We need an enclosed robot cell that inspects coronary stents on its own. It's for our research group and the partner labs, about twelve cells a year. Today people turn stents by hand under microscopes, and no two labs get the same answer. The stents are metal, 3 mm outside, 2.7 mm bore and 30 mm long. I want the whole outer surface imaged in under 10 seconds, with 5 µm details visible. We also want to compare two optical settings on the same stent in one run without touching the optics. It should get through at least 30 stents unattended, never squeeze one with more than 3 N, and keep dust off the work.

The robot has to be ours, not a sealed one: we log every joint and swap motors and gears ourselves. Give it 2 kg of payload beyond the gripper for later experiments, and a tool face to ISO 9409-1-31.5-4-M5, because our other tools fit that. The labs have a 1.6 by 1.6 m bay, console included and doors shut, with 2.2 m of headroom and a floor limit of 700 kg. There's one 230 V, 16 A supply, air at 6 bar, and monitors with VESA 75 mounts. Nobody may be able to reach the robot while it moves, and an open door must survive someone bumping its edge with 100 N.

Money: it's a premium instrument, so spend where it helps the measurement, but don't buy tooling that twelve a year can't repay. Our workshop machines, welds, bends sheet, prints and assembles. We have regular suppliers for castings, forgings, mouldings, extrusions, gears, glass, coatings, electronics and catalogue parts.

**Design reasoning**

**What a 3 mm tube asks of the optics**

A 5 µm detail needs about three pixels. A 3.3× telecentric lens on 5 µm pixels gives 5 / 3.3 = 1.5 µm. An area camera would lose focus on the curve: a strip 0.5 mm wide already falls 0.02 mm away at its edges. So the stent turns under a line-scan camera that sees only its top line.

The 4,096 pixels cover 6.2 mm. One view of all 30 mm would need some 20,000 pixels, so the stent is fed along and scanned in five turns. At one turn a second that takes about 5 s, plus short feed steps. Each turn needs π × 3 / 0.0015, about 6,300 lines.

Comparing two settings with one camera would mean moving lights and lenses during a run. I fit two complete stations instead. Each has its own feed, spindle and focus drive, and stands on rubber mounts, because the arm moves while a station scans.

**Holding a stent without crushing it**

A collet or a three-jaw grip would hide part of the surface. The stent slides onto a sapphire mandrel with a 2.64 mm stem, and a small plastic lantern spring makes it turn with the spindle. The tip is 0.8 mm, so the 2.7 mm bore can miss by (2.7 − 0.8) / 2 = 0.95 mm and still find it.

A catalogue air gripper closes with 30 N, ten times the limit. So the jaws run onto their own stop, and acetal fingers hold the stent in V notches on thin leaves. A leaf 42 wide and 1.4 thick, bending over 22 mm, gives about 0.48 mm per newton. The notch bites 0.5 mm, which is about 1 N, and the root fillets push that toward 2 N. Lips beyond each end of the stent push it on and strip it off, so loading doesn't depend on friction.

**An arm rather than a gantry**

The camera tops stand 521 mm above the deck and rise 20 mm more with focus. The ceiling is at 770 mm. To carry a stent across a camera, a gantry's ram would start with its fingers at 541 mm. It would need 182 mm of gripper and fingers, then a ram longer than the 336 mm drop to the mandrel. That adds up to over 1,050 mm, so it doesn't fit. A six-axis arm reaches round the cameras and leaves the ceiling free for the filter.

The links are 250 mm, then 110 mm offset with 280 mm along. With the shoulder 85 mm forward, the wrist centre reaches 85 + 250 + 301 = 636 mm. Flange, gripper and fingers add 282 mm, for 918 mm in all. The farthest handover, at the rear station, is 834 mm from the waist.

**Torque, joint by joint**

At full stretch the payload alone puts 2 × 9.81 × 0.833 = 16 N m on J2. With the arm's own weight I estimate 66 N m. The motor gives 1.4 × 100 = 140 N m before losses, so the reducer's rated 67 N m governs. Another 50 mm of forearm would add about 2 N m and overload it.

- J1 turns about a vertical axis, so gravity puts no torque on it. It uses the same 67 N m drive, so one cartridge serves both.
- J3 needs about 30 of its 40 N m.
- J5 needs 2 × 9.81 × 0.282 = 5.5 N m for the payload and about 7 in all, of 9.
- J4 sees the same 7 N m with the wrist bent, of 22.
- J6 carries almost nothing while the load lies on its axis.

All six use strain wave reducers with crossed roller bearings. J2, J3 and J5 also have a ball bearing on the opposite side, so those three are held from both sides. Every joint has a brake that closes without power.

J1, J2 and J4 are cartridges built on the bench: frameless motor, reducer, brake and encoder in one unit. J3, J5 and J6 use ordinary flanged servos. This is what lets the labs swap drives.

**How twelve a year shapes the pieces**

Base, shoulder, upper arm and elbow are hollow and curved. Milling them from solid would turn most of each block into chips, and die casting tools would never pay. They are sand cast in A356 with 2 mm of stock on the machined faces. The forearm, wrist and side plate are prismatic enough to mill from 6061. The arm's outer covers are printed in tough resin and painted, with no mould to buy. Flanges, motor housings and the turntable are turned.

**Cabinet and deck**

The frame is welded from S235 tube with 75 mm posts and 3 mm walls. Bolted aluminium profile would avoid distortion but needs a bracket at every joint. Welded places stray by about 1 mm, so the deck, panels, ceiling and hood are screwed on through holes 2 to 3 mm over size.

The deck is 20 mm aluminium, 1,096 mm square, about 59 kg. In steel it would weigh about 172 kg and take the cell past 700 kg. The arm stands midway between two bearers 240 mm apart.

A 600 mm filter fan with an H14 filter blows down over the work. The air leaves through six windows along the deck's edges. Screens with 0.8 mm slots and drip pans protect the switchgear below.

**Doors that people lean on**

Three sides have full windows of 6 mm toughened glass. The rear has a smaller pane above a polycarbonate loading hatch. The front window opens 95° to reach the reject bin and the first station. A 100 N bump at its edge acts 1,092 mm from the hinge. The overhead stay works at a lever of 191 mm, so it carries 100 × 1,092 / 191 = 572 N. That is too much for two screws held in glass, so the stay's shoe is screwed through the pane and a saddle into the steel bar outside.

The hatch opens 95° too, on the same stay, turned round under the rail above it. Stops beside the hinge would stand only 55 mm from its axis and take 100 × 1,095 / 55, about 2 kN. The stay takes 100 × 1,095 / 191 = 573 N. Its shoe's screws lie 33 mm from the edge of the hatch's frame, where a 32 mm rim would already have ended, so the rim is 56 mm wide and 10 mm thick. The bump bends it at the shoe with 100 × 0.797 = 80 N m. If the upper rim carries this alone, less a screw hole, it sees 80,000 / 850 = 94 N/mm², and 6061-T6 yields at about 240. The free edge then gives some 70 mm and springs back.

Magnetic guard locks hold both openings until the drives are cut. A stop button or an opened guard drops both contactors and the drives' safe torque off inputs.

**Getting cables through moving joints**

Eight lines rise through a 22 mm bore in J1, and five go on through a 15 mm bore in J4. Outside loops would catch on the cameras. The J6 servo's lead takes J5's turn in a flat coil under the forearm's cover. Only the tool hose and a short loop of the gripper's signal lead run outside.

**Assembly and service**

Weld and coat the frame, then fit the switchgear, deck, stations and arm while the top is open. Hood, panels, front window and hatch follow. The fixed panes come after them, because the screws that hold the hatch's stay to the frame go in through the side openings. The filter fan comes out through a 700 mm opening under the roof lid. The front door lifts off its pins, and the encoder battery is changed from under the deck.

**Check against the brief**

- 5 µm details: 1.5 µm pixels; resolution to be tested.
- Under 10 s: about 5 s of turning plus feed steps; to be tested.
- Two settings in one run: met, two stations.
- 30 stents unattended: 40 in the two trays within reach; to be tested. The lower shelf is only a store, served by hand.
- Grip under 3 N: 1 to 2 N calculated; to be tested.
- Dust: filtered downflow; to be tested.
- Own, open arm: met for swapping motors and gears. Logging every joint depends on the bought controller; to be tested.
- 2 kg payload: J2 at an estimated 66 of 67 N m. This is the thinnest margin in the arm, and too thin for an estimate: the torque has to be summed from the links' masses, with acceleration, before the arm is released; then to be tested.
- Tool face: met, four M5 on a 31.5 mm circle round a 20 mm recess. VESA 75: met, holes 75 mm apart each way.
- Bay: met, about 1,430 by 1,450 mm with console and cables. Height: met, 1,936 mm.
- 700 kg: estimated at 590 to 640 kg; to be weighed.
- 230 V, 16 A: met, 1,200 + 600 + 600 + 90 + 390 = 2,880 W of 3,680 W. Air at 6 bar: met.
- No access while moving: locked guards, with the arm kept 50 mm inside the panes by its controller; to be tested. The magnets let go if the power fails, so the arm's stopping time on its brakes must first be worked out against the time it takes to open a guard and reach in.
- 100 N bump: to be tested. It loads the stays of the window and the hatch with 572 and 573 N, and the hatch's frame with 94 of about 240 N/mm². Before release the stays' rated load has to be had from their maker, and the stress in the window's bar and drilled pane worked out.
- Cost: not costed.

Two more limits rest on the controller. J6 keeps to ±180° while the tool hose is on, and J3 passes 150° only with J4 at zero, because a rolled forearm would hit the upper arm.

design.py (build123d, millimetres) builds the pieces and their assembly, and ends with product, the parts list, where each made piece names the folder of its shop programs. Its other words: bodies: what moves as one, the first standing still; joins: how the copies of a body hold; joints: a tree, each at 0 in the pose drawn; stops: copies that meet at the end of a range; loops: pins that close a linkage; couples: gears, screws, belts and cables; cables: drawn only; order: each copy with the way it comes from, and how far; show: about six seconds of the product at work; limbs: a latch, tab or flap that bends as part of its piece; yearly: how many are made in a year; spec: the ratings, loads, sizes and flows of such a product; drives: what moves each axis; tools: tool points with their payload. Part 1 of 6:

FILE: design.py
"""Automatic stent inspection cell: a glazed cabinet with a six-axis arm, two line-scan stations and a tray stand."""

import math
from bisect import bisect
from collections import defaultdict
from contextlib import contextmanager
from functools import cache
from itertools import accumulate
from types import SimpleNamespace as Sizes

from build123d import *


# ---------------------------------------------------------------- sizes: cabinet
HALF = 625  # centre to an outer face
POST, TUBE_WALL, TUBE_R = 75, 3, 4
OPENING = 2 * (HALF - POST)
POST_AT = HALF - POST / 2
FRAME_Z, FRAME_TOP = 100, 1690
FOOT_PLATE, FOOT_PAD, FOOT_STUD, FOOT_H = 20, 110, 16, 150
DOOR_Z, PANEL_Z, STRIP_Z, WINDOW_Z = (130, 750), (160, 720), (790, 910), (940, 1615)  # the openings, low and high edge
TRANSOM_Z = (1360, 1420)
UPRIGHT, UPRIGHT_X = 50, 435
VENT = 4  # lets the air out of a tube while it is welded
BEARER, BEARER_Y, BEARER_L = (50, 100), (-420, -180, 510), 1180
PAD, PAD_T, PAD_X = 40, 10, (-500, 0, 500)
DECK_Z, DECK_T, DECK = 920, 20, OPENING - 4
FLOOR_T, FLOOR_BEARER_Y = 5, (-500, 0, 500)
FLOOR_Z = PANEL_Z[0] + FLOOR_T
SKIN, SKIN_R, RETURN, REVEAL = 1.5, 1.5, 18, 3  # panels: sheet, bend radius, folded edge, gap to the frame
EDGE_BREAK = 0.3  # on cut edges that a hand meets; panels too large to tumble are brushed by hand before coating
LUG, LUG_T, KEEPER_T, PANEL_SCREW_X, PANEL_SCREW_IN, STRIP_SCREW_IN = 58, 10, 5, 510, 38, 25
DOOR_PROUD, DOOR_DEPTH, DOOR_LIFT, DOOR_PIN_X, DOOR_PIN_IN = 12, 34, 8, 400, 11
DOOR_HOOK_Z, DOOR_SLOT = (-16, -8), 12  # the prongs that keep the unlocked door upright
GLASS_T, PANE_T, EDGING, EDGING_LIP, EDGING_BACK = 6, 6, 12, 2, 4
WINDOW_GAP, WINDOW_OPEN, WINDOW_NUT_T, WINDOW_LOCK_SCREW = 2, 95, 10, 22  # the front pane swings out on hinges behind its bars
# A stay under the top rail ends that swing on a buffer. Its shoe is screwed through the pane and a saddle into the upper bar
STAY_X, STAY_PIN_Z, STAY_L, STAY_T, STAY_SLIDER, STAY_BUFFER = -250, -24, 450, 4, 16, 20
TRACK_X, TRACK_Z, TRACK, TRACK_END, SADDLE, SHOE_SCREW = (-325, 245), -45, (24, 22), 28, (40, 14), 12
GUSSET, GUSSET_T, CORNER_PLATE = 90, 6, 62
PANE_SCREW_IN = 36  # EN 12150-1 keeps a hole's rim six thicknesses from a toughened pane's corner
BAR_D, BAR_L, BAR_OUT, HOLDER_D, HOLDER_L = 20, 1086, 42, 28, 56
HATCH_T, HATCH_RIM, HINGE_Z, HINGE_HOLES, HINGE_OUT = 10, 56, (1030, 1270), (18, 15), 7  # the rim takes the shoe of the hatch's stay
HATCH_OPEN, TARGET_T, GUARD_LOCK_H = 95, 8, 17
HOOD_BAND, HOOD_H, HOOD_IN, HOOD_FLANGE = 72, 242, 55, 32
HOOD_LEAN = math.degrees(math.atan2(HOOD_IN, HOOD_H - HOOD_BAND))
HOOD_SCREW_X, HOOD_SCREW_IN, CEILING, CEILING_T, CEILING_SCREW_IN = 300, 19, 1160, 2, 58
FILTER_FAN, FILTER_FAN_H, FILTER_SCREW, ROOF_OPENING, ROOF_LID = 600, 160, 315, 700, 760
# The clean air goes down over the work, through six windows along the deck's edges, and out by the floor and the rear panel
RETURN_WINDOW, RETURN_AT, FLOOR_SLOT, FLOOR_SLOT_Y = (190, 70), 493, (100, 10), 385
RETURN_FRONT, RETURN_LEFT, RETURN_RIGHT = (-150, 90, 330), (105, 345), (0,)  # the windows' places along each edge
# The deck roofs the switchgear. A screen in a raised frame covers each window (IP4X), and a pan under it catches what drips through (IPX2)
GRILLE, GRILLE_T, GRILLE_SLOT, GRILLE_PITCH, GRILLE_SCREWS = (232, 88), 6, 0.8, 1.6, [(-108, 0), (108, 0)]
PAN_WELL, PAN_T, PAN_FLOOR, PAN_DROP, SEALANT_DEPTH = (202, 82), 12, 2, 20, 6
BUTTON_HOLE, SMALL_HOLE = 22.3, 12.2  # IEC 60947-5-1 and miniature panel holes
KEY_NOTCH, LOCK_FLATS = (3.2, 24.1), 20.2  # against turning: that standard's notch, as width and height over the hole, and the cam lock's double D
STRIP_MID = sum(STRIP_Z) / 2
ISOLATOR_X, MODE_X, KEY_X, STOP_X, DISPLAY = -385, -225, 340, 420, (155, 42)
SHROUD_FOOT, LEGEND_TAB = 34, (26, 14)  # the isolator's hood ends so far under its axis; the tab over a rotary switch's plate
REAR_STOP_X, RESET_X, UNLOCK_X = -420, -330, -270  # under the hatch
HOOD_BUTTON, HOOD_ROTARY = (-540, 36), (-345, 36)  # along the band, and up from its foot
HOOD_TOGGLES, HOOD_LAMPS, SLOPE_LAMPS = [(-492, 26), (-448, 21), (-408, 21)], [(-448, 46), (-408, 46)], [(-425, 120), (-385, 120)]
NAME_PLATE, NAME_PLATE_UP = (290, 115), 88
LOCK_Z, LABEL_Z, GRIP_X, GRIP_Z, GRIP = 700, 575, 162, 512, (92, 36)
DOOR_LAMP_Z, USB_Z, NETWORK_Z, PENDANT_Z, SERVICE_KEY_Z = (520, 494), 456, 417, 376, 326
KEY_T, KEY_EYE, KEY_EYE_Z, KEY_RING, KEY_WIRE = 2.4, 5, 43, 24, 1.5  # a spare hangs on a ring from the door's key
MONITOR, MONITOR_Y, MONITOR_Z, KEYBOARD_Z, BRACKET_OUT, BRACKET_T, VESA = (300, 325, 40), 570, 1445, 1020, 40, 4, 75
KEYBOARD, KEYBOARD_TILT, KEYBOARD_RISE = (290, 125), 18, 66
POST_SCREW_UP, POST_CABLE_Z, POST_HOLE = 30, (1250, 620), 25
PANEL_EARTH, DOOR_EARTH, HOOD_EARTH, DECK_EARTH = (-11, -425), (-23, -440), (-19, -200), (120, -330)  # earth studs in the lower flanges
FAN, FAN_HOLES, FAN_X = 120, 105, (-330, 330)  # cabinet fans in the rear panel
BACKPLATE, BACKPLATE_Y, BACKPLATE_T, RAIL_Z, RAIL_L = (900, 500), -330, 2, (350, 540), 780
CONTROLLER, CONTROLLER_AT = (360, 320, 220), (300, 60)
COMPUTER, COMPUTER_AT = (170, 400, 380), [(-380, 100), (-130, 100)]
MAINS_AT, EARTH_AT, AIR_AT, AIR_UNIT_AT, VALVES_AT = (-480, -420), (400, -420), (480, -420), (330, 225), (130, 225)
# Switchgear: width, height, depth, grams, rail, places along it
SWITCHGEAR = {"Mains filter": (50, 110, 70, 600, 1, [-350], "mains filter 230 V 16 A"),
              "Circuit breaker": (36, 85, 76, 240, 1, [-300, -262, -224], "two-pole circuit breaker 230 V, C6, with 30 mA residual current trip, type F"),
              "Contactor": (45, 78, 95, 480, 1, [-170, -122], "contactor 230 V 16 A, 24 V coil, mirror contacts"),
              "Safety relay": (45, 100, 115, 330, 1, [-76], "configurable safety relay 24 V, PL e, with guard lock outputs, monitored reset and PLC link"),
              "Control supply": (60, 125, 120, 900, 1, [-20], "power supply 230 V to 24 V 15 A"),
              "Logic controller": (150, 100, 80, 650, 1, [100], "PLC 24 V with 32 inputs and 24 outputs"),
              "Network switch": (30, 115, 80, 250, 1, [205], "eight-port gigabit switch 24 V"),
              "Terminal strip": (120, 70, 55, 450, 1, [300], "terminal strip 2.5 mm2 with earth terminals"),
              "Fuse block": (108, 90, 70, 380, 0, [-10], "twelve-channel electronic fuse for 24 V, each channel set from 1 to 4 A"),
              "Servo driver": (40, 140, 125, 800, 0, [-340, -290, -240, -190, -140, -90], "servo driver 230 V 100 W with safe torque off and brake output")}

# ---------------------------------------------------------------- sizes: arm
ARM_AT, ARM_FACING = (325, -300), 135  # its foot faces the middle of the deck
J2_UP, J2_OUT, UPPER_ARM, ELBOW_OFFSET, FOREARM, FLANGE_OUT = 280, 85, 250, 110, 280, 90
POSE = dict(J1=45, J2=17.5, J3=119.5, J4=0, J5=-47, J6=0)
RANGE = dict(J1=(-170, 170), J2=(-90, 135), J3=(-10, 171), J4=(-160, 160), J5=(-120, 120), J6=(-360, 360))
STOCK = 2  # machining stock on the castings
CLEAR = {3: 3.4, 4: 4.5, 5: 5.5, 6: 6.6, 8: 9, 10: 11}
SUNK_HEAD = 11.2  # ISO 10642 M5
SINK = {3: 6.5, 4: 8, 5: 9.5, 6: 11, 8: 15}
PITCH = {3: 0.5, 4: 0.7, 5: 0.8, 6: 1, 8: 1.25, 10: 1.5, 16: 2}
SLIP, WIDE_SLIP = 0.04, 0.2  # clearance of a pilot or a bonded seat, and of a pilot over 100 across, taken off the shaft
TIGHT_SEAT, REAMED = 0.02, 0.02  # interference of a bearing in its housing; a dowel's hole is reamed so much under or over
FLOATING_SEAT = 0.02  # play of an outer ring that must not be squeezed: G6
LOOSE = {5: 7, 6: 8, 8: 10, 10: 13}  # holes for screws that go into the weldment, whose places stray by 1
RIVET_NUT = {5: (7, 9, 6.5, 13), 6: (9, 11, 8, 15.5)}  # countersunk rivet nuts: hole, head, neck, length
CLINCH = {4: (5.4, 7.9, 2), 5: (6.4, 8.7, 2), 6: (8.7, 11, 4)}  # self-clinching nuts: hole, body, height

# Hollow strain wave units, z = 0 at the flange's seat
GEAR_25 = Sizes(size=25, ratio=100, od=115, flange=9, pcd=102, screw=4, body=90, depth=27.5, out=21, end=-33.5, bore=29, shaft=35, out_d=76, out_pcd=57,
                out_n=12, out_screw=4, in_d=42, in_pcd=35.5, grams=(1428, 420, 200))
GEAR_20 = Sizes(size=20, ratio=100, od=95, flange=8, pcd=84, screw=3, body=74, depth=25.5, out=19, end=-31.5, bore=21, shaft=26, out_d=62, out_pcd=46, out_n=8,
                out_screw=4, in_d=34, in_pcd=27.5, grams=(940, 280, 90))
GEAR_17 = Sizes(size=17, ratio=80, od=84, flange=7, pcd=74, screw=3, body=64, depth=28.5, out=20, end=-35.5, bore=19, shaft=24, out_d=54, out_pcd=40, out_n=12,
                out_screw=3, in_d=32, in_pcd=25.5, grams=(680, 200, 100))
GEAR_SCREWS, INPUT_SCREWS, PILOT, GEAR_THREAD = 12, 6, 2, 1.5  # the units' threads are 1.5 diameters deep
# Flat strain wave units of the wrist, z = 0 at the back face
FLAT = Sizes(ratio=80, od=62, ring=16, spigot_d=48, spigot=22, out=25, out_d=42, pcd=54, out_pcd=31.5, out_n=8, out_screw=3, thread=8)
OUTPUT_PIN, SEAT_PIN = 5, 8  # how far a dowel goes into a reducer's output, and into a casting
DIAMOND_LAND, DIAMOND_WAIST, DIAMOND_PLAY = 1, 0.7, 0.02  # a diamond pin's head: its two lands, its width as a share of d, and f7
# Mastering: at the angles below a gauge pin goes through both links of J2, J3 and J5, and a two-pin gauge into the small holes of J1, J4 and J6
MASTER, MASTER_D, WRIST_MASTER, GAUGE_D, GAUGE_L = dict(J1=0, J2=0, J3=90, J4=0, J5=0, J6=0), 6, (4, 31), 3, 4
# Drive cartridges: a frameless motor, brake and encoder behind a hollow unit
LARGE = Sizes(name="Large", gear=GEAR_25, flange_d=140, flange=10, pcd=128, screw=5, pilot=112, play=WIDE_SLIP, barrel=102, stator=85, stack=13, gap=63,
              rotor=52, journal=50, bearing=65, shaft_bore=43, shield_pcd=94, brake=84, brake_pcd=76, torque=1.4, tube=(25, 1.5), bush=28, wave_t=0.5)
SMALL = Sizes(name="Small", gear=GEAR_17, flange_d=108, flange=8, pcd=97, screw=4, pilot=84, play=SLIP, barrel=82, stator=70, stack=10, gap=51, rotor=42,
              journal=40, bearing=52, shaft_bore=33, shield_pcd=76, brake=68, brake_pcd=60, torque=0.75, tube=(17, 1), bush=19, wave_t=0.4)
STACK_Z, TERMINAL_Z, BARREL_Z, BEARING_Z, BRAKE_SEAT, SHIELD_Z, BRAKE_Z, NUT_Z, SHAFT_Z, CAP_Z = -38, -58, -62, -68, -70.5, -72, -88, -94, -100, -103.5
BEARING_W, HUB_FLAT, LEAD_HOLE, PLUG = 7, 0.8, 6, (8, 19)
WAVES, WAVE_W, WAVE_FREE, WAVE_BITE = 4, 2.5, 4, 0.2  # wave washers: waves, strip width, free height, and how far a crest is drawn into its seat
BUSH_L, TUBE_SEAT, TUBE_FLANGE = 15, 8, (47, 2)  # the cable tubes' rear bush, their end above the reducer's output, and the flange of J4's
# Servos with the catalogue 40 mm flange (30 pilot, two 4.5 holes on 46, shaft 8 x 25), and their HTD 3M belts
SERVO, SERVO_PILOT, SERVO_PCD, SERVO_SHAFT, SERVO_FLAT, SERVO_SHAFT_L, SERVO_50, SERVO_150 = 40, 30, 46, 8, 3.5, 25, 85, 125
SERVO_FLANGE_T, SERVO_PLUG, MOTOR_BOSS = 6, 10, 5
BELT_PITCH, BELT_W, MOTOR_TEETH, ELBOW_TEETH, ELBOW_BELT, WRIST_BELT, PULLEY_L, MOTOR_PLATE_T = 3, 9, 32, 45, 105, 100, 14, 4
J3_MOTOR_X, J5_MOTOR_X = UPPER_ARM - 99.5, FOREARM - 102

BASE_R, BASE_H, BASE_WALL, BASE_FOOT, BASE_FOOT_T, BASE_BOLTS, BASE_DOWEL = 104, 144.5, 6, 216, 16, 170, (60, 97)
BASE_SLOT, BASE_SLOT_DEPTH = 8, 11  # the second dowel only clocks the foot, in a slot that points at the first
J1_SEAT, BASE_PLATE_Z, BASE_RIB_R, CONNECTOR_Z, CONNECTOR_T = 132, 110, 90, 6, 3
TURNTABLE_D, TURNTABLE_T, TURNTABLE_RIM, TURNTABLE_HUB, TURNTABLE_PCD = 180, 13, 10, 100, 164
TURNTABLE_Z = J1_SEAT + GEAR_25.out - PILOT
J1_STOP, J1_STOP_ANGLE, J1_LUG = (14, 18), 30, (79, 12)  # the stop pin meets a lug in the base 1 degree past each end of J1
SKIRT_Z, HEAD_R, J2_SEAT, FAR_FACE = 146, 72, 76, -52  # on the links +z is the side with the belts
# Shoulder, up from the mounting face: height, rear, front, far side, near side, fullness
SHOULDER_ROWS = [(SKIRT_Z - 20, -104, 104, -104, 104, 2, 0), (164, -104, 104, -104, 104, 2, 0), (180, -101, 104, -87, 95, 2, 0), (194, -87, 106, -65, 76, 2, 0),
                 (210, -64, 114, -56, 63, 2, 0), (240, -22, 132, -48, 54, 2, 0), (275, 24, 142, -42, 44, 2, 0)]
SHOULDER_ROOM = [(150, -75, 75, -75, 75, 2, 0), (175, -75, 76, -72, 74, 2, 0), (191, -74, 90, -56, 63, 2, 0), (210, -55, 106, -48, 55, 2, 0),
                 (240, -13, 124, -39, 46, 2, 0), (270, 30, 132, -33, 36, 2, 0)]
TRUNNION_D, TRUNNION_T, TRUNNION_PILOT, TRUNNION_PCD, TRUNNION_BORE, TRUNNION_FLOAT = 90, 8, 64, 78, 40, 0.5
ARM_R2, ARM_R3, ARM_BELLY, ARM_BACK = 76, 62, 560, 2500  # radii of the upper arm's outline
PLATE_IN, PLATE_PARTING, PLATE_FLOOR, PLATE_RIM, COVER_H, COVER_EDGE, COVER_WALL, COVER_SLANT = 79, 83, 86, 104, 18, 14, 2.5, 40
J3_SEAT, WELL_Z, J3_PAD_Z, BOX, BOX_BORE, BOX_SCREWS, BOX_DOWEL = 72, 56, 97, 76, 58, 27, 33.5
SIDE_IN, SIDE_FLOOR, SIDE_RIM, FAR_COVER_H, SIDE_BEARING_Z = -64, -76, -86, 14, -73
SIDE_BEARING_ROOM = 0.5  # behind the far bearings' outer rings, so that the reducers alone locate J2 and J3 along their axes
SIDE_RELIEF, SIDE_RELIEF_Z = (15, 185, 75, 105), -71.5  # lets the shoulder and the forearm pass at the ends of J2 and J3
LIDS, LID_T, LID_EDGE, LID_SCREWS, LID_SCREW_IN = {"Shoulder": (0, 120), "Elbow": (UPPER_ARM, 94)}, 2.5, 1.5, 5, 6  # place along the arm, diameter
J4_SEAT, ELBOW_REAR, ELBOW_NOSE, LUG_R, LUG_SIDE, LUG_INNER, ELBOW_CAP_PCD = 104, -52, -110, 50, 50, 42, 70
# Elbow, along the forearm: place, top, underside, far side, near side, fullness
ELBOW_ROWS = [(ELBOW_REAR - STOCK, -43, 52, -50, 50, 2.8, 0), (0, -51, 57, -54, 54, 2.8, 0), (50, -55, 57, -56, 56, 2.5, 0),
              (J4_SEAT - SMALL.flange + STOCK, -56, 56, -56, 56, 2, 0)]
ELBOW_ROOM = [(ELBOW_REAR + 10, -39, 47, -45, 45, 2.8, 0), (0, -45, 51, -48, 48, 2.8, 0), (40, -49, 51, -50, 50, 2.5, 0), (78, -47, 47, -47, 47, 2, 0)]
ELBOW_CAP_ROWS = [(ELBOW_NOSE, -28, 44, -42, 42, 2.8, 0), (ELBOW_REAR - 16, -40, 50, -48, 48, 2.8, 0), (ELBOW_REAR, -43, 52, -50, 50, 2.8, 0)]
ELBOW_CAP_NOTCHES = [(0, -85), (130, -90), (-130, -90)]  # each screw well is open this way and this far, so that its wall ends blunt
FORE_ROOT, FORE_H, FORE_NOSE_R, FORE_SIDE, FORK, FORK_X, FORE_POCKET, FORE_COVER_H = 105.5, 49, 44, 52, 35, 200, (132, 212, 32), 24
FORE_ROOM = (186, -43, 38, 36)  # the pocket is wider up to this length, between these flanks and below this height
FORE_SCREWS = [(x, y) for x in (118, 232) for y in (-37, 37)]
CHEEK_POCKET, CHEEK_FLOOR = (190, 245, 30), 40  # lightens the fork under its covers
JUNCTION_BOX, HOSE_X, HOSE_D = (106, 188, -52, -14, 86), 150, 12
J5_PLATE_SCREWS = (18, 36)
WRIST_REAR, WRIST_FRONT, WRIST_H, WRIST_SIDE, WRIST_POCKET, WRIST_CAP, WRIST_CAP_SCREW, J6_PLATE_T = -41, 41, 32, 33, 43, 8, (22, 27), 11
WRIST_ROOM, WRIST_LEDGE, WRIST_SET_Z, J6_PLATE_D = (55, 24), (38, -23), -28, 66
J5_BACK, J5_BEARING_Z = WRIST_SIDE - PILOT + FLAT.out, -48
WRIST_COLLAR_T, WRIST_DRAW_PCD, LEAD_GROOVE = 3, 32, (10, -29)  # the J6 servo slides in with its lead lying in the groove
# That lead, loose cores in a braided sleeve, takes J5's turn in a flat coil under the far cover, anchored on the trunnion and on the forearm
COIL_LEAD, COIL_R, COIL_TURNS, ANCHOR_EYE, ANCHOR_T = 4, 33, 2, (6, 10), 2
COIL_ENTRY = [(-35, 14, -58.5), (-75, 12, -54.5), (-133, 9, -47.5), (-175, 6.5, -38.5)]  # on down the trunnion: angle, radius, height
INLINE_AT, INLINE_L = (215, 18, -FORE_SIDE - ANCHOR_EYE[1]), 26  # the lead's plug
TOOL_D, TOOL_RECESS, TOOL_PCD, TOOL_PIN = 40, 20, 31.5, 5  # ISO 9409-1-31.5-4-M5
TOOL_PIN_SHANK, TOOL_PIN_HEAD = 9, 7  # the diamond pin that clocks the adapter on that flange
ADAPTER_T, GRIPPER_L, GRIPPER_SCREWS, JAW_AT, JAW_STROKE, FINGER_L, GRIP_OUT = 10, 112, (9, 25), 16, 5, 78, 70
GRIPPER_PINS, FINGER_PINS, FINGER_SCREW = [(-25, 0), (25, 0)], [(-5.5, 6), (5.5, 6)], (0, 6)
LEAF, LEAF_T, NOTCH_BITE = (36, 58), 1.4, 0.5  # the jaws run to their stop; each finger's leaf gives by the bite and presses with 1 to 2 N
FINGER_W, FINGER_PAD, LIP_T, LIP_ROOT, LIP_BITE = 42, 18, 2, 66, 0.6  # a lip beyond each end of the stent pushes it on or strips it off
TOOL_POINT = FLANGE_OUT + ADAPTER_T + GRIPPER_L + GRIP_OUT

# ---------------------------------------------------------------- sizes: stations and deck
STATIONS = [(-385, -405, 90), (-230, 385, 0)]  # under the lens; a station's x runs along the stent, its y to the column
DAMPER_D, DAMPER_H, TABLE, TABLE_T = 40, 40, (-130, 280, -95, 150), 20
TABLE_Z = DAMPER_H + TABLE_T
DAMPERS, TABLE_EARTH = [(x, y) for x in (-100, 260) for y in (-74, 122)], (245, 77)
STENT_Z, STENT_D, STENT_BORE, STENT_L, MANDREL_D, MANDREL_L = 205, 3, 2.7, 30, 3, 78
MANDREL_STEM, MANDREL_TIP, MANDREL_SHANK, MANDREL_NECK = STENT_BORE - 0.06, (0.8, 9), 17, (2.3, 8)
LANTERN_D, LANTERN_T, LANTERN_LEAF, LANTERN_BAND = 2.9, 0.15, 1, 1  # the spring in the neck: free diameter, wall, width of a leaf and of an end band
NOSE, TAPER_D, TAPER_L, TAPER_ANGLE = 18, 8, 10, 8  # the spindle's nose and its ER8 seat, DIN 6499
SLIDE_W, SLIDE_H, SLIDE_AXIS, SLIDER_L, SLIDER_W, SLIDER_SCREWS, SLIDE_BRACKET = 60, 44, 22, 56, 64, (16, 26), 45  # ball screw linear units
FEED_X, FEED_RANGE, FOCUS_Z, FOCUS_RANGE, LEAD = 95, (-20, 130), 375, (-20, 20), 2
HEAD_L, HEAD_W, HEAD_FOOT, SPINDLE_D, SPINDLE_BEARING, SPINDLE_BEARING_W, SPINDLE_SPAN = 83, 44, 10, 12, 28, 8, 32
GRIND_STOCK, GRIND_RELIEF = 0.1, (11.4, 1.3)  # left on a face that is ground; the wheel runs out in the relief at the spindle's collar
SPINDLE_FLATS = 14  # for the spanner that holds the spindle against its nuts
HEAD_LIP, HEAD_SET, HEAD_SHIFT = (42, 50, 16), 10, 2  # set screws in the head's lips shift the stent under the camera's line
COLUMN, COLUMN_Y, COLUMN_H = (80, 25), 120, 420
LENS_D, LENS_Z, LENS_L, CLAMP_T, CLAMP_SCREW = 50, 300, 165, 20, 33
CAMERA_POWER = (22, 0)  # its six-pole socket for 24 V
SHADE_X, SHADE_Y, SHADE_Z = (-128, 45), 62, 262
LIGHT_BOARD, LIGHT_POST_Y, LIGHT_POST_H, LIGHT_BOX_AT, LIGHT_LEAD = (44, 96), 42, 115, (-50, -66), (-15, -33)
STAND_X, STAND_Y, STAND_H, STAND_LEG, SHELF, SHELF_T = 295, 180, 235, (20, 50), (500, 130), 10
LEG_X, LEG_BRACKET, TRAY_X, TRAY, TRAY_PINS = (-96, 152), (8, 90, 120), 110, (190, 110, 12), 85  # the bracket: nose, height, radius
TRAY_PIN_D, TRAY_PLAY, TRAY_SINK, TRAY_HOLE_DEPTH, TRAY_CORNER = (5, 8), 0.2, 1.5, 9, 12  # unlike pins in blind holes: a tray seats one way only
TRAY_SLOTS, TRAY_PITCH, TRAY_ROWS, TRAY_POCKET, NEST, NEST_DEPTH = 10, 15, (-27, 27), 10, (STENT_L + 3, 4), 3
LIP_SLOT = (160, 6)  # takes the fingers' lips
LOW_SHELF_AT, LOW_POST, LOW_POST_AT = (310, 365), (20, 50), (228, 45)
BIN, BIN_AT, BIN_T, BIN_GRIP = (165, 100, 75), (-22, -255), 1, (60, 20)
IONISER, IONISER_AT = (180, 70, 185), (400, 470)
STATION_CABLES, DECK_CABLE_D, DECK_ARM_HOLE = (340, 77), 40, 180
LOCK_LEAD_AT, LOCK_LEAD_HOLE = (480, -488), 12  # the window locks' cable goes down here
SEAL_PORTS, SEAL_PCD, SPARE_PORTS = (6, 5, 6, 6, 6, 4, 4, 5), 27, (1, 7)  # cable sizes round the earth wire; station 1 has two ports to spare
BATTERY_BOARD, BATTERY_AT, BATTERY_SCREW, BATTERY_HOLE = (84, 36), (0, 56), 37, (25, 24)
BATTERY_HEADERS = [(8 * k - 30, -12) for k in range(6)]  # one for each encoder
CELL_AT, CELL_PEGS = (0, 6), [(23.25, 0), (-23.25, 12)]  # an AA holder
SOCKETS, SOCKET_D, AIR_UNIONS, PLATE_GROMMET, ARM_EARTH = [(-42, -52), (42, -52)], 32, [(-8, -77), (12, -77)], 16, (-25, 5)

CUT = Mode.SUBTRACT
ACROSS = Plane.YZ  # features along x, placed by (y, z)
UPWARD = Plane.ZX  # features along y, placed by (z, x)


# ---------------------------------------------------------------- features
def circle_of(count, diameter, start=0.0, about=(0, 0)):
    turns = [math.radians(start + 360 * k / count) for k in range(count)]
    return [(about[0] + diameter / 2 * math.cos(t), about[1] + diameter / 2 * math.sin(t)) for t in turns]


def corners(x, y, about=(0, 0)):
    return [(about[0] + i * x, about[1] + j * y) for i in (-1, 1) for j in (-1, 1)]


def oblong(x0, x1, y0, y1, z=0.0, r=0.0, on=Plane.XY):
    with BuildSketch(on.offset(z)) as shape:
        with Locations(((x0 + x1) / 2, (y0 + y1) / 2)):
            RectangleRounded(x1 - x0, y1 - y0, r) if r else Rectangle(x1 - x0, y1 - y0)
    return shape.sketch


def block(x0, x1, y0, y1, z0, z1, r=0.0, on=Plane.XY, mode=Mode.ADD):
    extrude(oblong(x0, x1, y0, y1, z0, r, on), amount=z1 - z0, dir=on.z_dir, mode=mode)


def slab(w, h, z0, z1, r=0.0, at=((0, 0),), on=Plane.XY, mode=Mode.ADD):
    with BuildSketch(on.offset(z0)) as shape:
        with Locations(*at):
            RectangleRounded(w, h, r) if r else Rectangle(w, h)
    extrude(shape.sketch, amount=z1 - z0, dir=on.z_dir, mode=mode)


def boss(d, z0, z1, at=((0, 0),), on=Plane.XY, mode=Mode.ADD):
    with BuildSketch(on.offset(z0)) as shape:
        with Locations(*at):
            Circle(d / 2)
    extrude(shape.sketch, amount=z1 - z0, dir=on.z_dir, mode=mode)


def holes(d, z0, z1, at=((0, 0),), on=Plane.XY):
    boss(d, z0, z1, at, on, CUT)


def slots(length, width, z0, z1, at, turn=0, on=Plane.XY):
    with BuildSketch(on.offset(z0)) as shape:
        with Locations(*at):
            SlotOverall(length, width, rotation=turn)
    extrude(shape.sketch, amount=z1 - z0, dir=on.z_dir, mode=CUT)


def prism(points, z0, z1, r=0.0, on=Plane.XY, mode=Mode.ADD):
    with BuildSketch(on.offset(z0)) as shape:
        Polygon(*points, align=None)
        if r:
            fillet(shape.vertices(), r)
    extrude(shape.sketch, amount=z1 - z0, dir=on.z_dir, mode=mode)


def spin(*outline, at=(0, 0), on=Plane.XY, mode=Mode.ADD):
    """Revolves (diameter, z) points about the plane's normal; a third number chamfers that corner."""
    points = []
    for k, (d, z, *edge) in enumerate(outline):
        here, beside = Vector(d / 2, z), [Vector(p[0] / 2, p[1]) for p in (outline[k - 1], outline[(k + 1) % len(outline)])]
        points += [here + (p - here).normalized() * edge[0] for p in beside] if edge else [here]
    origin = on.from_local_coords((*at, 0))
    with BuildSketch(Plane(origin, x_dir=on.x_dir, z_dir=-on.y_dir)) as shape:
        Polygon(*[(p.X, p.Y) for p in points], align=None)
    revolve(shape.sketch, Axis(origin, on.z_dir), mode=mode)


def cone(d0, z0, d1, z1, at=(0, 0), on=Plane.XY, mode=Mode.ADD):
    spin((0, z0), (d0, z0), (d1, z1), (0, z1), at=at, on=on, mode=mode)


def fold(path, thickness, z0, z1, on=Plane.XY, r=None, mode=Mode.ADD):
    """Bent sheet: path is the sharp outline of one face, and the metal lies to its left."""
    points, r = [Vector(*p) for p in path], r or thickness
    ways = [(b - a).normalized() for a, b in zip(points, points[1:])]
    lefts = [Vector(-w.Y, w.X) for w in ways]
    inner = [p + (a + b) * (thickness / (1 + a.dot(b))) for p, a, b in zip(points, [lefts[0], *lefts], [*lefts, lefts[-1]])]
    with BuildSketch(on.offset(z0)) as shape:
        Polygon(*[(p.X, p.Y) for p in points + inner[::-1]], align=None)
        for k in range(1, len(points) - 1):
            hollow, full = (inner[k], points[k]) if ways[k].dot(lefts[k - 1]) > 0 else (points[k], inner[k])
            for corner, radius in ((hollow, r), (full, r + thickness)):
                fillet(shape.vertices().sort_by_distance(corner)[0], radius)
    extrude(shape.sketch, amount=z1 - z0, dir=on.z_dir, mode=mode)


def rounded_shell(outline, z0, height, edge, wall=0.0):
    """A cover's body over outline(z, inset), with an elliptic edge; with a wall, the room inside it."""
    top, way = math.radians(62), math.copysign(1, height)
    turns = [top * k / 5 for k in range(6)]
    start, rise = z0 - way * bool(wall), height - way * (wall - bool(wall))
    return Solid.make_loft([outline(start + rise * math.sin(t) / math.sin(top), wall + edge * (1 - math.cos(t)) / (1 - math.cos(top))).wire() for t in turns])


def section(x, y0, y1, z0, z1, n, mid):
    """The outline across x: y0 to y1 wide at height mid, z0 to z1 high; n is 2 for an ellipse and more for a fuller shape."""
    y, half, edges = (y0 + y1) / 2, (y1 - y0) / 2, []
    for high in (z1 - mid, z0 - mid):
        turns = [k * math.pi / 400 for k in range(401)]
        rise = [abs(math.sin(t)) ** (2 / n) if 0 < k < 400 else 0 for k, t in enumerate(turns)]
        fine = [Vector(x, y + half * math.copysign(abs(math.cos(t)) ** (2 / n), math.cos(t)), mid + high * r) for t, r in zip(turns, rise)]
        run = [0, *accumulate((b - a).length for a, b in zip(fine, fine[1:]))]
        spots = [(bisect(run, s := run[-1] * k / 12) - 1, s) for k in range(1, 12)]
        points = [fine[0], *(fine[i] + (fine[i + 1] - fine[i]) * ((s - run[i]) / (run[i + 1] - run[i])) for i, s in spots), fine[-1]]
        ways = [Vector(0, -0.03 * abs(high), way * high).normalized() * (run[-1] / 12) for way in (1, -1)]  # leans in from the parting
        edges.append(Edge.make_spline(points, ways, parameters=list(range(13)), scale=False))
    return Wire(edges)


def even(rows, count):
    """Rows at even steps, on curves that pass through the given ones and never overshoot them."""
    steps = [math.hypot(b[0] - a[0], max(abs(v - u) for u, v in zip(a[1:5], b[1:5]))) for a, b in zip(rows, rows[1:])]
    rates = [[(v - u) / h for u, v in zip(a, b)] for a, b, h in zip(rows, rows[1:], steps)]
    slopes = [rates[0], *([2 * p * q / (p + q) if p * q > 0 else 0 for p, q in zip(a, b)] for a, b in zip(rates, rates[1:])), rates[-1]]
    for i in range(count):
        s, k = i * sum(steps) / (count - 1), 0
        while k < len(steps) - 1 and s > steps[k]:
            s, k = s - steps[k], k + 1
        t, h = s / steps[k], steps[k]
        yield [(1 + 2 * t) * (1 - t) ** 2 * a + t * (1 - t) ** 2 * h * p + t * t * (3 - 2 * t) * b + t * t * (t - 1) * h * q
               for a, b, p, q in zip(rows[k], rows[k + 1], slopes[k], slopes[k + 1])]


def body(rows, dome=0.0, count=16):
    """A smooth solid along x through rows; dome closes its first end over that depth."""
    if dome:
        x, y0, y1, z0, z1, n, mid = rows[0]
        y, half = (y0 + y1) / 2, (y1 - y0) / 2
        rows = [(x + dome * (1 - math.sqrt(1 - f * f)), y - half * f, y + half * f, z0 * f, z1 * f, n, mid) for f in (0.3, 0.5, 0.7, 0.85, 0.95, 1)] + rows[1:]
    return Solid.make_loft([section(*row) for row in even(rows, count)])


# ---------------------------------------------------------------- arm: castings and links
J2_AT, J3_AT, J3_IN_ELBOW, J5_AT, J3_MOTOR = (J2_UP, J2_OUT), (UPPER_ARM, 0), (0, ELBOW_OFFSET), (FOREARM, 0), (J3_MOTOR_X, 0)
BASE_RIBS = circle_of(3, 2 * BASE_RIB_R, POSE["J1"] + 90)
BASE_DOWELS = [(BASE_DOWEL[0], -BASE_DOWEL[1]), (BASE_DOWEL[0], BASE_DOWEL[1])]
J1_FACE, J2_FACE, J4_FACE = J1_SEAT - LARGE.flange, J2_SEAT - LARGE.flange, J4_SEAT - SMALL.flange
J2_OUTPUT, J3_OUTPUT, J4_OUTPUT = J2_SEAT + GEAR_25.out, J3_SEAT - GEAR_20.out, J4_SEAT + GEAR_17.out
J3_FLOOR, J3_WELL_D, RING_FACE = J3_SEAT - GEAR_20.flange, GEAR_20.od + 2, TURNTABLE_Z + TURNTABLE_T
J1_STOP_AT, TURNTABLE_PIN = circle_of(1, TURNTABLE_PCD, J1_STOP_ANGLE), circle_of(1, TURNTABLE_PCD, 90)
SERVO_SCREWS = circle_of(2, SERVO_PCD, 135)


def output_pin(g, about=(0, 0), facing=1):
    """The dowel between two screws of a reducer's output; facing is -1 where the reducer is turned over."""
    return circle_of(1, g.out_pcd, facing * 180 / g.out_n, about)


def seat_pin(c, about=(0, 0), turn=0):
    """The dowel that clocks a drive cartridge in its casting."""
    return circle_of(1, c.pcd, 45 + turn, about)


def master_pin(angle, about=(0, 0)):
    return circle_of(1, TRUNNION_PCD, angle, about)


@cache
def base_casting():
    with BuildPart() as cast:
        loft([oblong(-h, h, -h, h, z, h - BASE_BOLTS / 2) for z, h in ((-STOCK, BASE_FOOT / 2 + 0.6), (BASE_FOOT_T, BASE_FOOT / 2))])
        cone(2 * BASE_R + 6, BASE_FOOT_T - 4, 2 * BASE_R, BASE_H + STOCK)
        inside = 2 * (BASE_R - BASE_WALL)
        spin((0, J1_FACE + STOCK), (LARGE.flange_d + 2, J1_FACE + STOCK), (LARGE.flange_d + 10, J1_FACE - 3), (inside - 4, J1_FACE - 3, 3),
             (inside - 2, BASE_H + STOCK), (0, BASE_H + STOCK), mode=CUT)
        spin((0, -STOCK), (inside + 6, -STOCK), (inside, BASE_PLATE_Z, 4), (0, BASE_PLATE_Z), mode=CUT)
        cone(LARGE.pilot - 2 * STOCK - 1, BASE_PLATE_Z - 1, LARGE.pilot - 2 * STOCK - 2, J1_FACE + STOCK + 1, mode=CUT)
        for angle in range(90, 450, 120):  # ribs that carry the connector plate
            rib = Plane.XY.rotated((0, 0, POSE["J1"] + angle))
            loft([oblong(BASE_RIB_R - w, BASE_R - 2, -w, w, z, 4, rib) for z, w in ((CONNECTOR_Z - STOCK, 5.5), (BASE_PLATE_Z + 2, 7.8))])
        (nose, thick), stop = J1_LUG, Plane.XY.rotated((0, 0, J1_STOP_ANGLE + 180))
        loft([oblong(nose + back, BASE_R - 2, -w, w, z, 2, stop) for z, back, w in ((J1_FACE - 4, 0, thick / 2 + 0.7), (BASE_H - 1, 0.7, thick / 2))])
    return cast.part


def make_base():
    with BuildPart() as base:
        add(base_casting())
        holes(2 * BASE_FOOT, -STOCK, 0)
        holes(2 * BASE_FOOT, BASE_H, BASE_H + STOCK)
        holes(2 * BASE_R - 2, 0, CONNECTOR_Z)
        holes(LARGE.flange_d + 16, J1_FACE, J1_FACE + STOCK)
        holes(LARGE.pilot, BASE_PLATE_Z - 1, J1_FACE)
        holes(LARGE.screw, BASE_PLATE_Z, J1_FACE, circle_of(6, LARGE.pcd, 15))
        holes(12, BASE_PLATE_Z, J1_FACE, circle_of(6, TURNTABLE_PCD, POSE["J1"]))  # the turntable's screws go in through these
        holes(4, CONNECTOR_Z, CONNECTOR_Z + 12, BASE_RIBS)
        holes(CLEAR[8], 0, BASE_FOOT_T, corners(BASE_BOLTS / 2, BASE_BOLTS / 2))
        holes(16, BASE_FOOT_T - STOCK, BASE_FOOT_T, corners(BASE_BOLTS / 2, BASE_BOLTS / 2))
        holes(6 + REAMED, 0, BASE_FOOT_T, BASE_DOWELS)
        slots(BASE_SLOT, 6 + REAMED, 0, BASE_SLOT_DEPTH, BASE_DOWELS[1:], 90)
        holes(LARGE.screw - REAMED, BASE_PLATE_Z, J1_FACE, seat_pin(LARGE))
        holes(GAUGE_D + REAMED, -BASE_R - 2, GAUGE_L - BASE_R, [(0, BASE_H - 9)], ACROSS)
    return base.part


def make_connector_plate():
    with BuildPart() as plate:
        boss(2 * BASE_R - 10, 0, CONNECTOR_T)
        holes(CLEAR[4], 0, CONNECTOR_T, BASE_RIBS)
        holes(SOCKET_D + 0.3, 0, CONNECTOR_T, SOCKETS)
        holes(3, 0, CONNECTOR_T, [(BATTERY_AT[0] + s * BATTERY_SCREW, BATTERY_AT[1]) for s in (-1, 1)])
        holes(PLATE_GROMMET, 0, CONNECTOR_T, [BATTERY_HOLE])
        holes(SMALL_HOLE, 0, CONNECTOR_T, AIR_UNIONS)
        holes(5, 0, CONNECTOR_T, [ARM_EARTH])
    return plate.part


def make_battery_board():
    with BuildPart() as board:
        slab(*BATTERY_BOARD, 0, 1.6)
        holes(3.2, 0, 1.6, [(-BATTERY_SCREW, 0), (BATTERY_SCREW, 0)])
        holes(2.6, 0, 1.6, CELL_PEGS)
    return board.part


def make_turntable():
    g, d, bore, step = GEAR_25, TURNTABLE_D - WIDE_SLIP, LARGE.tube[0] + 0.1, TURNTABLE_T - TURNTABLE_RIM
    with BuildPart() as table:
        spin((g.out_d + SLIP, 0, 0.5), (TURNTABLE_HUB, 0, 0.5), (TURNTABLE_HUB, step), (d, step, 0.5), (d, TURNTABLE_T, 1), (bore, TURNTABLE_T, 0.5),
             (bore, PILOT), (g.out_d + SLIP, PILOT))
        holes(CLEAR[g.out_screw], 0, TURNTABLE_T, circle_of(g.out_n, g.out_pcd))
        holes(CLEAR[6], 0, TURNTABLE_T, circle_of(6, TURNTABLE_PCD))
        holes(g.out_screw - REAMED, 0, TURNTABLE_T, output_pin(g))
        holes(5 - REAMED, 0, TURNTABLE_T, TURNTABLE_PIN)
        holes(10, 0, TURNTABLE_T, J1_STOP_AT)
    return table.part


@cache
def shoulder_outside():
    with BuildPart() as cast:
        add(body(SHOULDER_ROWS, count=36))
        holes(3 * BASE_R, 0, SKIRT_Z - STOCK, on=ACROSS)
        spin((0, FAR_FACE - STOCK), (TRUNNION_D + 2, FAR_FACE - STOCK), (TRUNNION_D + 8, FAR_FACE + 1), (2 * HEAD_R - 2, FAR_FACE + 3, 7), (2 * HEAD_R + 2, 0),
             (2 * HEAD_R - 1, J2_FACE + STOCK), (0, J2_FACE + STOCK), at=J2_AT)
    return cast.part


@cache
def shoulder_room(past=1):
    """The core; it runs out of the three openings by past."""
    near, far, room = LARGE.pilot - 2 * STOCK, TRUNNION_PILOT - 2 * STOCK, 2 * HEAD_R - 14
    with BuildPart() as core:
        add(body(SHOULDER_ROOM, count=36))
        spin((0, FAR_FACE - STOCK - past), (far - 2, FAR_FACE - STOCK - past), (far, FAR_FACE + 11), (room - 2, FAR_FACE + 11, 5), (room + 2, 0),
             (room - 1, J2_FACE - 16, 4), (near, J2_FACE - 15),
             (near - 2, J2_FACE + STOCK + past), (0, J2_FACE + STOCK + past), at=J2_AT)
        spin((0, SKIRT_Z - STOCK - past - 1), (TURNTABLE_D - 2 * STOCK - 2, SKIRT_Z - STOCK - past), (TURNTABLE_D - 2 * STOCK, RING_FACE - STOCK),
             (0, RING_FACE - STOCK + 1), on=ACROSS)
    return core.part


def make_shoulder():
    with BuildPart() as link:
        add(shoulder_outside())
        add(shoulder_room(), mode=CUT)
        holes(2 * BASE_R + 8, SKIRT_Z - STOCK - 1, SKIRT_Z, on=ACROSS)
        holes(TURNTABLE_D, SKIRT_Z, RING_FACE, on=ACROSS)
        holes(6, RING_FACE, RING_FACE + 13, circle_of(6, TURNTABLE_PCD), ACROSS)
        holes(2 * HEAD_R + 4, J2_FACE, J2_FACE + STOCK + 8, [J2_AT])
        holes(LARGE.pilot, J2_FACE - 17, J2_FACE, [J2_AT])
        holes(LARGE.screw, J2_FACE - 11, J2_FACE, circle_of(6, LARGE.pcd, 15, J2_AT))
        holes(TRUNNION_D + 12, FAR_FACE - STOCK - 8, FAR_FACE, [J2_AT])
        holes(TRUNNION_PILOT, FAR_FACE, FAR_FACE + 13, [J2_AT])
        holes(5, FAR_FACE, FAR_FACE + 13, circle_of(4, TRUNNION_PCD, 45, J2_AT))
        holes(5 + REAMED, RING_FACE, RING_FACE + SEAT_PIN + 2, TURNTABLE_PIN, ACROSS)
        holes(LARGE.screw - REAMED, J2_FACE - SEAT_PIN - 1, J2_FACE, seat_pin(LARGE, J2_AT))
        holes(MASTER_D + REAMED, FAR_FACE, FAR_FACE + 7, master_pin(0, J2_AT))
        holes(GAUGE_D + REAMED, -BASE_R - 2, GAUGE_L - BASE_R, [(0, SKIRT_Z + 9)], UPWARD)
    return link.part


def make_trunnion():
    """Carries the far side of J2 or J3; z = 0 on the link's face. A weak retaining compound holds the bearing, so that it can be drawn off.
    It floats until the side plate has brought it onto the reducer's axis; then its screws are tightened through that plate."""
    seat, journal, spigot = FAR_FACE - SIDE_BEARING_Z - BEARING_W, LARGE.journal - SLIP, TRUNNION_PILOT - TRUNNION_FLOAT
    with BuildPart() as stub:
        spin((TRUNNION_BORE, -5, 1), (spigot, -5, 0.5), (spigot, 0), (TRUNNION_D, 0, 0.5), (TRUNNION_D, TRUNNION_T, 0.5),
             (LARGE.journal + 4, TRUNNION_T), (LARGE.journal + 4, seat),
             (journal, seat), (journal, seat + BEARING_W + 1, 0.5), (TRUNNION_BORE, seat + BEARING_W + 1, 1.5))
        holes(CLEAR[5], 0, TRUNNION_T, circle_of(4, TRUNNION_PCD, 45))
        holes(SINK[5], TRUNNION_T - 4, TRUNNION_T, circle_of(4, TRUNNION_PCD, 45))
        holes(MASTER_D + 1, 0, TRUNNION_T, master_pin(0))
    return stub.part


def flank_centre(radius, side):
    """Centre of the arc that touches both ends of the upper arm on that side."""
    a, b = radius - ARM_R2, radius - ARM_R3
    x = (a * a - b * b + UPPER_ARM ** 2) / (2 * UPPER_ARM)
    return Vector(x, -side * math.sqrt(a * a - x * x))


def arm_outline(z, inset):
    touch = {(side, x): Vector(x, 0) + (Vector(x, 0) - flank_centre(radius, side)).normalized() * (r - inset)
             for side, radius in ((1, ARM_BELLY), (-1, ARM_BACK)) for x, r in ((0, ARM_R2), (UPPER_ARM, ARM_R3))}
    with BuildSketch(Plane.XY.offset(z)) as shape:
        with BuildLine():
            ThreePointArc(touch[1, 0], (inset - ARM_R2, 0), touch[-1, 0])
            ThreePointArc(touch[-1, 0], arm_edge(UPPER_ARM / 2, -1, inset), touch[-1, UPPER_ARM])
            ThreePointArc(touch[-1, UPPER_ARM], (UPPER_ARM + ARM_R3 - inset, 0), touch[1, UPPER_ARM])
            ThreePointArc(touch[1, UPPER_ARM], arm_edge(UPPER_ARM / 2, 1, inset), touch[1, 0])
        make_face()
    return shape.sketch


def arm_edge(x, side, inset):
    radius = ARM_BELLY if side > 0 else ARM_BACK
    centre = flank_centre(radius, side)
    return x, round(centre.Y + side * math.sqrt((radius - inset) ** 2 - (x - centre.X) ** 2), 1)


ARM_COVER_SCREWS = [(6.5 - ARM_R2, 0), (UPPER_ARM + ARM_R3 - 6.5, 0), *(arm_edge(x, side, 6.5) for x in (60, 185) for side in (-1, 1))]
BOX_DOWELS = [(J3_MOTOR_X, -BOX_DOWEL), (J3_MOTOR_X, BOX_DOWEL)]

def box_outline(z, grow):
    h = BOX / 2 + grow
    return oblong(J3_MOTOR_X - h, J3_MOTOR_X + h, -h, h, z, 12 + grow)


@cache
def box_room(low, high):
    """The motor's room: square to keep the walls even, round at the ends that carry screws."""
    start, end = SIDE_IN + 22, PLATE_IN + 3
    with BuildPart() as core:
        spin((0, low), (BOX_BORE, low), (BOX_BORE, start), (BOX_BORE + 30, start + 20), (BOX_BORE + 30, end - 20), (BOX_BORE, end), (BOX_BORE, high),
             (0, high), at=J3_MOTOR)
        slab(BOX - 12, BOX - 12, low, high, 7, [J3_MOTOR], mode=Mode.INTERSECT)
    return core.part


@cache
def upper_arm_casting():
    top = PLATE_RIM + STOCK
    with BuildPart() as tray:
        loft([arm_outline(PLATE_FLOOR, 10), arm_outline(PLATE_FLOOR + 3, 7.5), arm_outline(top + 1, 7)], ruled=True)
        cone(2 * ARM_R2 - 9, PLATE_FLOOR - 1, 2 * ARM_R2 - 11, top + 2, mode=CUT)
        loft([oblong(-ARM_R2, x, -2 * ARM_R2, 2 * ARM_R2, z) for z, x in ((PLATE_FLOOR - 1, 43), (top + 2, 42))], mode=CUT)
        loft([box_outline(PLATE_FLOOR - 1, 1), box_outline(J3_PAD_Z + STOCK, 0.5)], mode=CUT)
        for screw in ARM_COVER_SCREWS[1:]:
            cone(12.8, PLATE_FLOOR - 1, 11.6, top + 2, screw, mode=CUT)
    with BuildPart() as cast:
        loft([arm_outline(PLATE_IN, 3), arm_outline(PLATE_PARTING, 0), arm_outline(top, 0.6)], ruled=True)
        loft([box_outline(SIDE_IN - STOCK, 0), box_outline(PLATE_IN + 1, 2.8)])
        spin((0, WELL_Z), (J3_WELL_D + 13, WELL_Z, 3), (J3_WELL_D + 15, PLATE_IN + 1), (0, PLATE_IN + 1), at=J3_AT)
        loft([oblong(J3_MOTOR_X + BOX / 2 - 4, UPPER_ARM - J3_WELL_D / 2 + 8, -h, h, z, 4) for z, h in ((WELL_Z + 4, 30), (PLATE_IN + 1, 31))])
        add(tray.part, mode=CUT)
        cone(J3_WELL_D + 0.5, J3_FLOOR + STOCK, J3_WELL_D + 2, top + 1, J3_AT, mode=CUT)
        spin((0, PLATE_IN - 1), (GEAR_25.od + 12, PLATE_IN - 1), (GEAR_25.od + 11, J2_OUTPUT - PILOT - STOCK, 2), (0, J2_OUTPUT - PILOT - STOCK), mode=CUT)
    return cast.part


def make_upper_arm():
    with BuildPart() as link:
        add(upper_arm_casting())
        add(box_room(SIDE_IN - STOCK, PLATE_RIM), mode=CUT)
        slab(1000, 300, PLATE_RIM, PLATE_RIM + STOCK, mode=CUT)
        slab(BOX + 6, BOX + 6, SIDE_IN - STOCK, SIDE_IN, at=[J3_MOTOR], mode=CUT)
        slab(BOX + 4, BOX + 4, J3_PAD_Z, J3_PAD_Z + STOCK + 1, 10, [J3_MOTOR], mode=CUT)
        holes(GEAR_25.body + 6, PLATE_IN, J2_OUTPUT - PILOT)
        holes(GEAR_25.out_d + SLIP, PLATE_IN, J2_OUTPUT)
        holes(GEAR_25.shaft + 5, PLATE_IN, PLATE_RIM)
        holes(CLEAR[4], PLATE_IN, PLATE_RIM, circle_of(GEAR_25.out_n, GEAR_25.out_pcd))
        holes(J3_WELL_D, J3_FLOOR, J3_FLOOR + STOCK + 1, [J3_AT])
        holes(GEAR_20.body + SLIP, WELL_Z, J3_FLOOR, [J3_AT])
        holes(GEAR_20.screw, WELL_Z, J3_FLOOR, circle_of(GEAR_SCREWS, GEAR_20.pcd, 15, J3_AT))
        holes(4, PLATE_RIM - 12, PLATE_RIM, ARM_COVER_SCREWS)
        holes(4, J3_PAD_Z - 12, J3_PAD_Z, corners(BOX_SCREWS, BOX_SCREWS, J3_MOTOR))
        holes(6, SIDE_IN, SIDE_IN + 18, corners(BOX_SCREWS, BOX_SCREWS, J3_MOTOR))
        holes(5 - REAMED, SIDE_IN, SIDE_IN + 10, BOX_DOWELS)
        holes(GEAR_25.out_screw - REAMED, PLATE_IN, PLATE_RIM, output_pin(GEAR_25))
    return link.part


def make_side_plate():
    with BuildPart() as plate:
        extrude(arm_outline(SIDE_RIM, 0), amount=SIDE_IN - SIDE_RIM, dir=(0, 0, 1))
        extrude(arm_outline(SIDE_RIM, 12), amount=SIDE_FLOOR - SIDE_RIM, dir=(0, 0, 1), mode=CUT)
        holes(LARGE.bearing + SLIP, SIDE_BEARING_Z - SIDE_BEARING_ROOM, SIDE_IN, [(0, 0), J3_AT])  # bonded seats, which leave the thin bearings their play
        holes(LARGE.bearing - 4, SIDE_RIM, SIDE_IN, [(0, 0), J3_AT])
        holes(BOX_BORE - 8, SIDE_RIM, SIDE_IN, [J3_MOTOR])
        block(*SIDE_RELIEF, SIDE_RELIEF_Z, SIDE_IN, 9, mode=CUT)
        holes(CLEAR[6], SIDE_RIM, SIDE_IN, corners(BOX_SCREWS, BOX_SCREWS, J3_MOTOR))
        holes(5 + REAMED, SIDE_RIM, SIDE_IN, BOX_DOWELS)
        holes(4, SIDE_RIM, SIDE_RIM + 12, ARM_COVER_SCREWS)
        holes(CLEAR[5], SIDE_RIM, SIDE_IN, circle_of(4, TRUNNION_PCD, 45 - POSE["J2"]) + circle_of(4, TRUNNION_PCD, 45 + POSE["J3"], J3_AT))  # for the key
        holes(MASTER_D + REAMED, SIDE_RIM, SIDE_IN, master_pin(-MASTER["J2"]) + master_pin(MASTER["J3"], J3_AT))
    return plate.part


def lid_screws(name):
    x, d = LIDS[name]
    return circle_of(LID_SCREWS, d - 2 * LID_SCREW_IN, 18, (x, 0))


def cover(outline, z0, height, edge, screws, size, pads=()):
    """A shell with sunk screws along its rim; pads are bosses under its crown."""
    low, high = sorted((z0 - math.copysign(2, height), z0 + height))
    with BuildPart() as room:
        add(rounded_shell(outline, z0, height, edge, COVER_WALL))
        boss(SINK[size] + 4.4, low, high, screws, mode=CUT)
        if pads:
            boss(7.5, high - 9, high, pads, mode=CUT)
    with BuildPart() as shell:
        add(rounded_shell(outline, z0, height, edge))
        add(room.part, mode=CUT)
        holes(CLEAR[size], low, high, screws)
        holes(SINK[size], *sorted((z0 + math.copysign(4, height), z0 + height)), screws)
    return shell.part


def aslant(shell):
    """The long covers are drawn as they stand in the printer, from corner to corner."""
    with BuildPart() as turned:
        add(shell, rotation=(0, 0, COVER_SLANT))
    return turned.part


def make_arm_cover():
    pads, top = [p for name in LIDS for p in lid_screws(name)], PLATE_RIM + COVER_H
    with BuildPart() as shell:
        add(cover(lambda z, inset: arm_outline(z, inset + 0.5), PLATE_RIM, COVER_H, COVER_EDGE, ARM_COVER_SCREWS, 4, pads))
        holes(2.3, top - 9, top, pads)
        for x, d in LIDS.values():
            holes(d - 4 * LID_SCREW_IN, top - COVER_WALL, top, [(x, 0)])
    return aslant(shell.part)


def make_far_arm_cover():
    return aslant(cover(arm_outline, SIDE_RIM, -FAR_COVER_H, COVER_EDGE, ARM_COVER_SCREWS, 4))


def lid(name):
    x, d = LIDS[name]
    with BuildPart() as disc:
        spin((0, 0), (d, 0), (d, LID_T, LID_EDGE), (0, LID_T))
        holes(CLEAR[3], 0, LID_T, [(u - x, v) for u, v in lid_screws(name)])
    return disc.part


def make_shoulder_lid():
    return lid("Shoulder")


def make_elbow_lid():
    return lid("Elbow")


def make_elbow_motor_plate():
    return motor_plate(BOX_SCREWS, BOX_SCREWS)


def make_wrist_motor_plate():
    return motor_plate(*J5_PLATE_SCREWS)


def motor_plate(x, y):
    """The servo hangs on the boss, so that its shaft ends under the cover."""
    with BuildPart() as plate:
        slab(2 * x + 18, 2 * y + 11, 0, MOTOR_PLATE_T, 4)
        slab(SERVO, SERVO, -MOTOR_BOSS, 0, 4)
        holes(SERVO_PILOT + SLIP, -MOTOR_BOSS, MOTOR_PLATE_T)
        holes(4, -MOTOR_BOSS, MOTOR_PLATE_T, SERVO_SCREWS)
        slots(9.5, CLEAR[4], 0, MOTOR_PLATE_T, corners(x, y))  # tension the belt
    return plate.part


def lug_outline(z, inset):
    """The elbow's lug: round about J3, and widening into the housing."""
    r, centre = LUG_R - inset, Vector(*J3_IN_ELBOW)
    rear, front = (centre + Vector(r, 0).rotate(Axis.Z, angle) for angle in (186, 16))
    with BuildSketch(Plane.XY.offset(z)) as shape:
        with BuildLine():
            ThreePointArc(front, centre + Vector(0, r), rear)
            Polyline(rear, rear + Vector(0, -90).rotate(Axis.Z, 6), front + Vector(0, -112).rotate(Axis.Z, 16), front)
        make_face()
    return shape.sketch


def lug_body(inset, far, near):
    levels = [(far, 7), (far + 3, 3), (far + 9, 1), (0, 0), (near - 9, 1), (near - 3, 3), (near, 7)]
    return Solid.make_loft([lug_outline(z, inset + more).wire() for z, more in levels], ruled=True)


@cache
def elbow_outside():
    with BuildPart() as cast:
        add(body(ELBOW_ROWS))
        add(lug_body(0, 2 - LUG_SIDE, LUG_SIDE - 2))
        cone(GEAR_20.body + 4, LUG_SIDE - 4, GEAR_20.body - 3, J3_OUTPUT + PILOT + STOCK, J3_IN_ELBOW)
        cone(TRUNNION_D + 4, FAR_FACE + 14, TRUNNION_D + 2, FAR_FACE - STOCK, J3_IN_ELBOW)
    return cast.part


@cache
def elbow_room(past=1):
    """The core; it runs out of the three openings by past."""
    front, rear = J4_FACE + STOCK + past, ELBOW_REAR - STOCK - past
    with BuildPart() as core:
        add(body(ELBOW_ROOM))
        add(lug_body(6, FAR_FACE + 11, LUG_INNER - STOCK))
        spin((0, rear - 1), (54, rear), (54, 0), (SMALL.pilot - 2 * STOCK, 60), (SMALL.pilot - 2 * STOCK, front), (0, front + 1), on=ACROSS)
        cone(TRUNNION_PILOT - 2 * STOCK - 2, FAR_FACE - STOCK - past, TRUNNION_PILOT - 2 * STOCK, FAR_FACE + 14, J3_IN_ELBOW)
    return core.part


ELBOW_CAP_SCREWS = circle_of(3, ELBOW_CAP_PCD, 0, (4, 0))


def make_elbow():
    g = GEAR_20
    with BuildPart() as link:
        add(elbow_outside())
        add(elbow_room(), mode=CUT)
        holes(130, J4_FACE, J4_FACE + STOCK + 1, on=ACROSS)
        holes(SMALL.pilot, J4_FACE - 20, J4_FACE, on=ACROSS)
        holes(SMALL.screw, J4_FACE - 12, J4_FACE, circle_of(6, SMALL.pcd, 15), ACROSS)
        holes(130, ELBOW_REAR - STOCK - 1, ELBOW_REAR, on=ACROSS)
        holes(3, ELBOW_REAR, ELBOW_REAR + 9, ELBOW_CAP_SCREWS, ACROSS)
        holes(g.body + 8, J3_OUTPUT + PILOT, J3_OUTPUT + PILOT + STOCK, [J3_IN_ELBOW])
        holes(g.out_d + SLIP, J3_OUTPUT, J3_OUTPUT + PILOT, [J3_IN_ELBOW])
        holes(g.shaft + 4, 0, J3_OUTPUT, [J3_IN_ELBOW])
        holes(CLEAR[g.out_screw], 0, J3_OUTPUT, circle_of(g.out_n, g.out_pcd, 0, J3_IN_ELBOW))
        holes(g.out_pcd + 10, 0, LUG_INNER, [J3_IN_ELBOW])
        holes(TRUNNION_D + 8, FAR_FACE - STOCK, FAR_FACE, [J3_IN_ELBOW])
        holes(TRUNNION_PILOT, FAR_FACE, FAR_FACE + 13, [J3_IN_ELBOW])
        holes(5, FAR_FACE, FAR_FACE + 14, circle_of(4, TRUNNION_PCD, 45, J3_IN_ELBOW))
        holes(SMALL.screw - REAMED, J4_FACE - SEAT_PIN - 1, J4_FACE, seat_pin(SMALL, turn=180), ACROSS)
        holes(g.out_screw - REAMED, 0, J3_OUTPUT, output_pin(g, J3_IN_ELBOW, -1))
        holes(MASTER_D + REAMED, FAR_FACE, FAR_FACE + 7, master_pin(0, J3_IN_ELBOW))
    return link.part
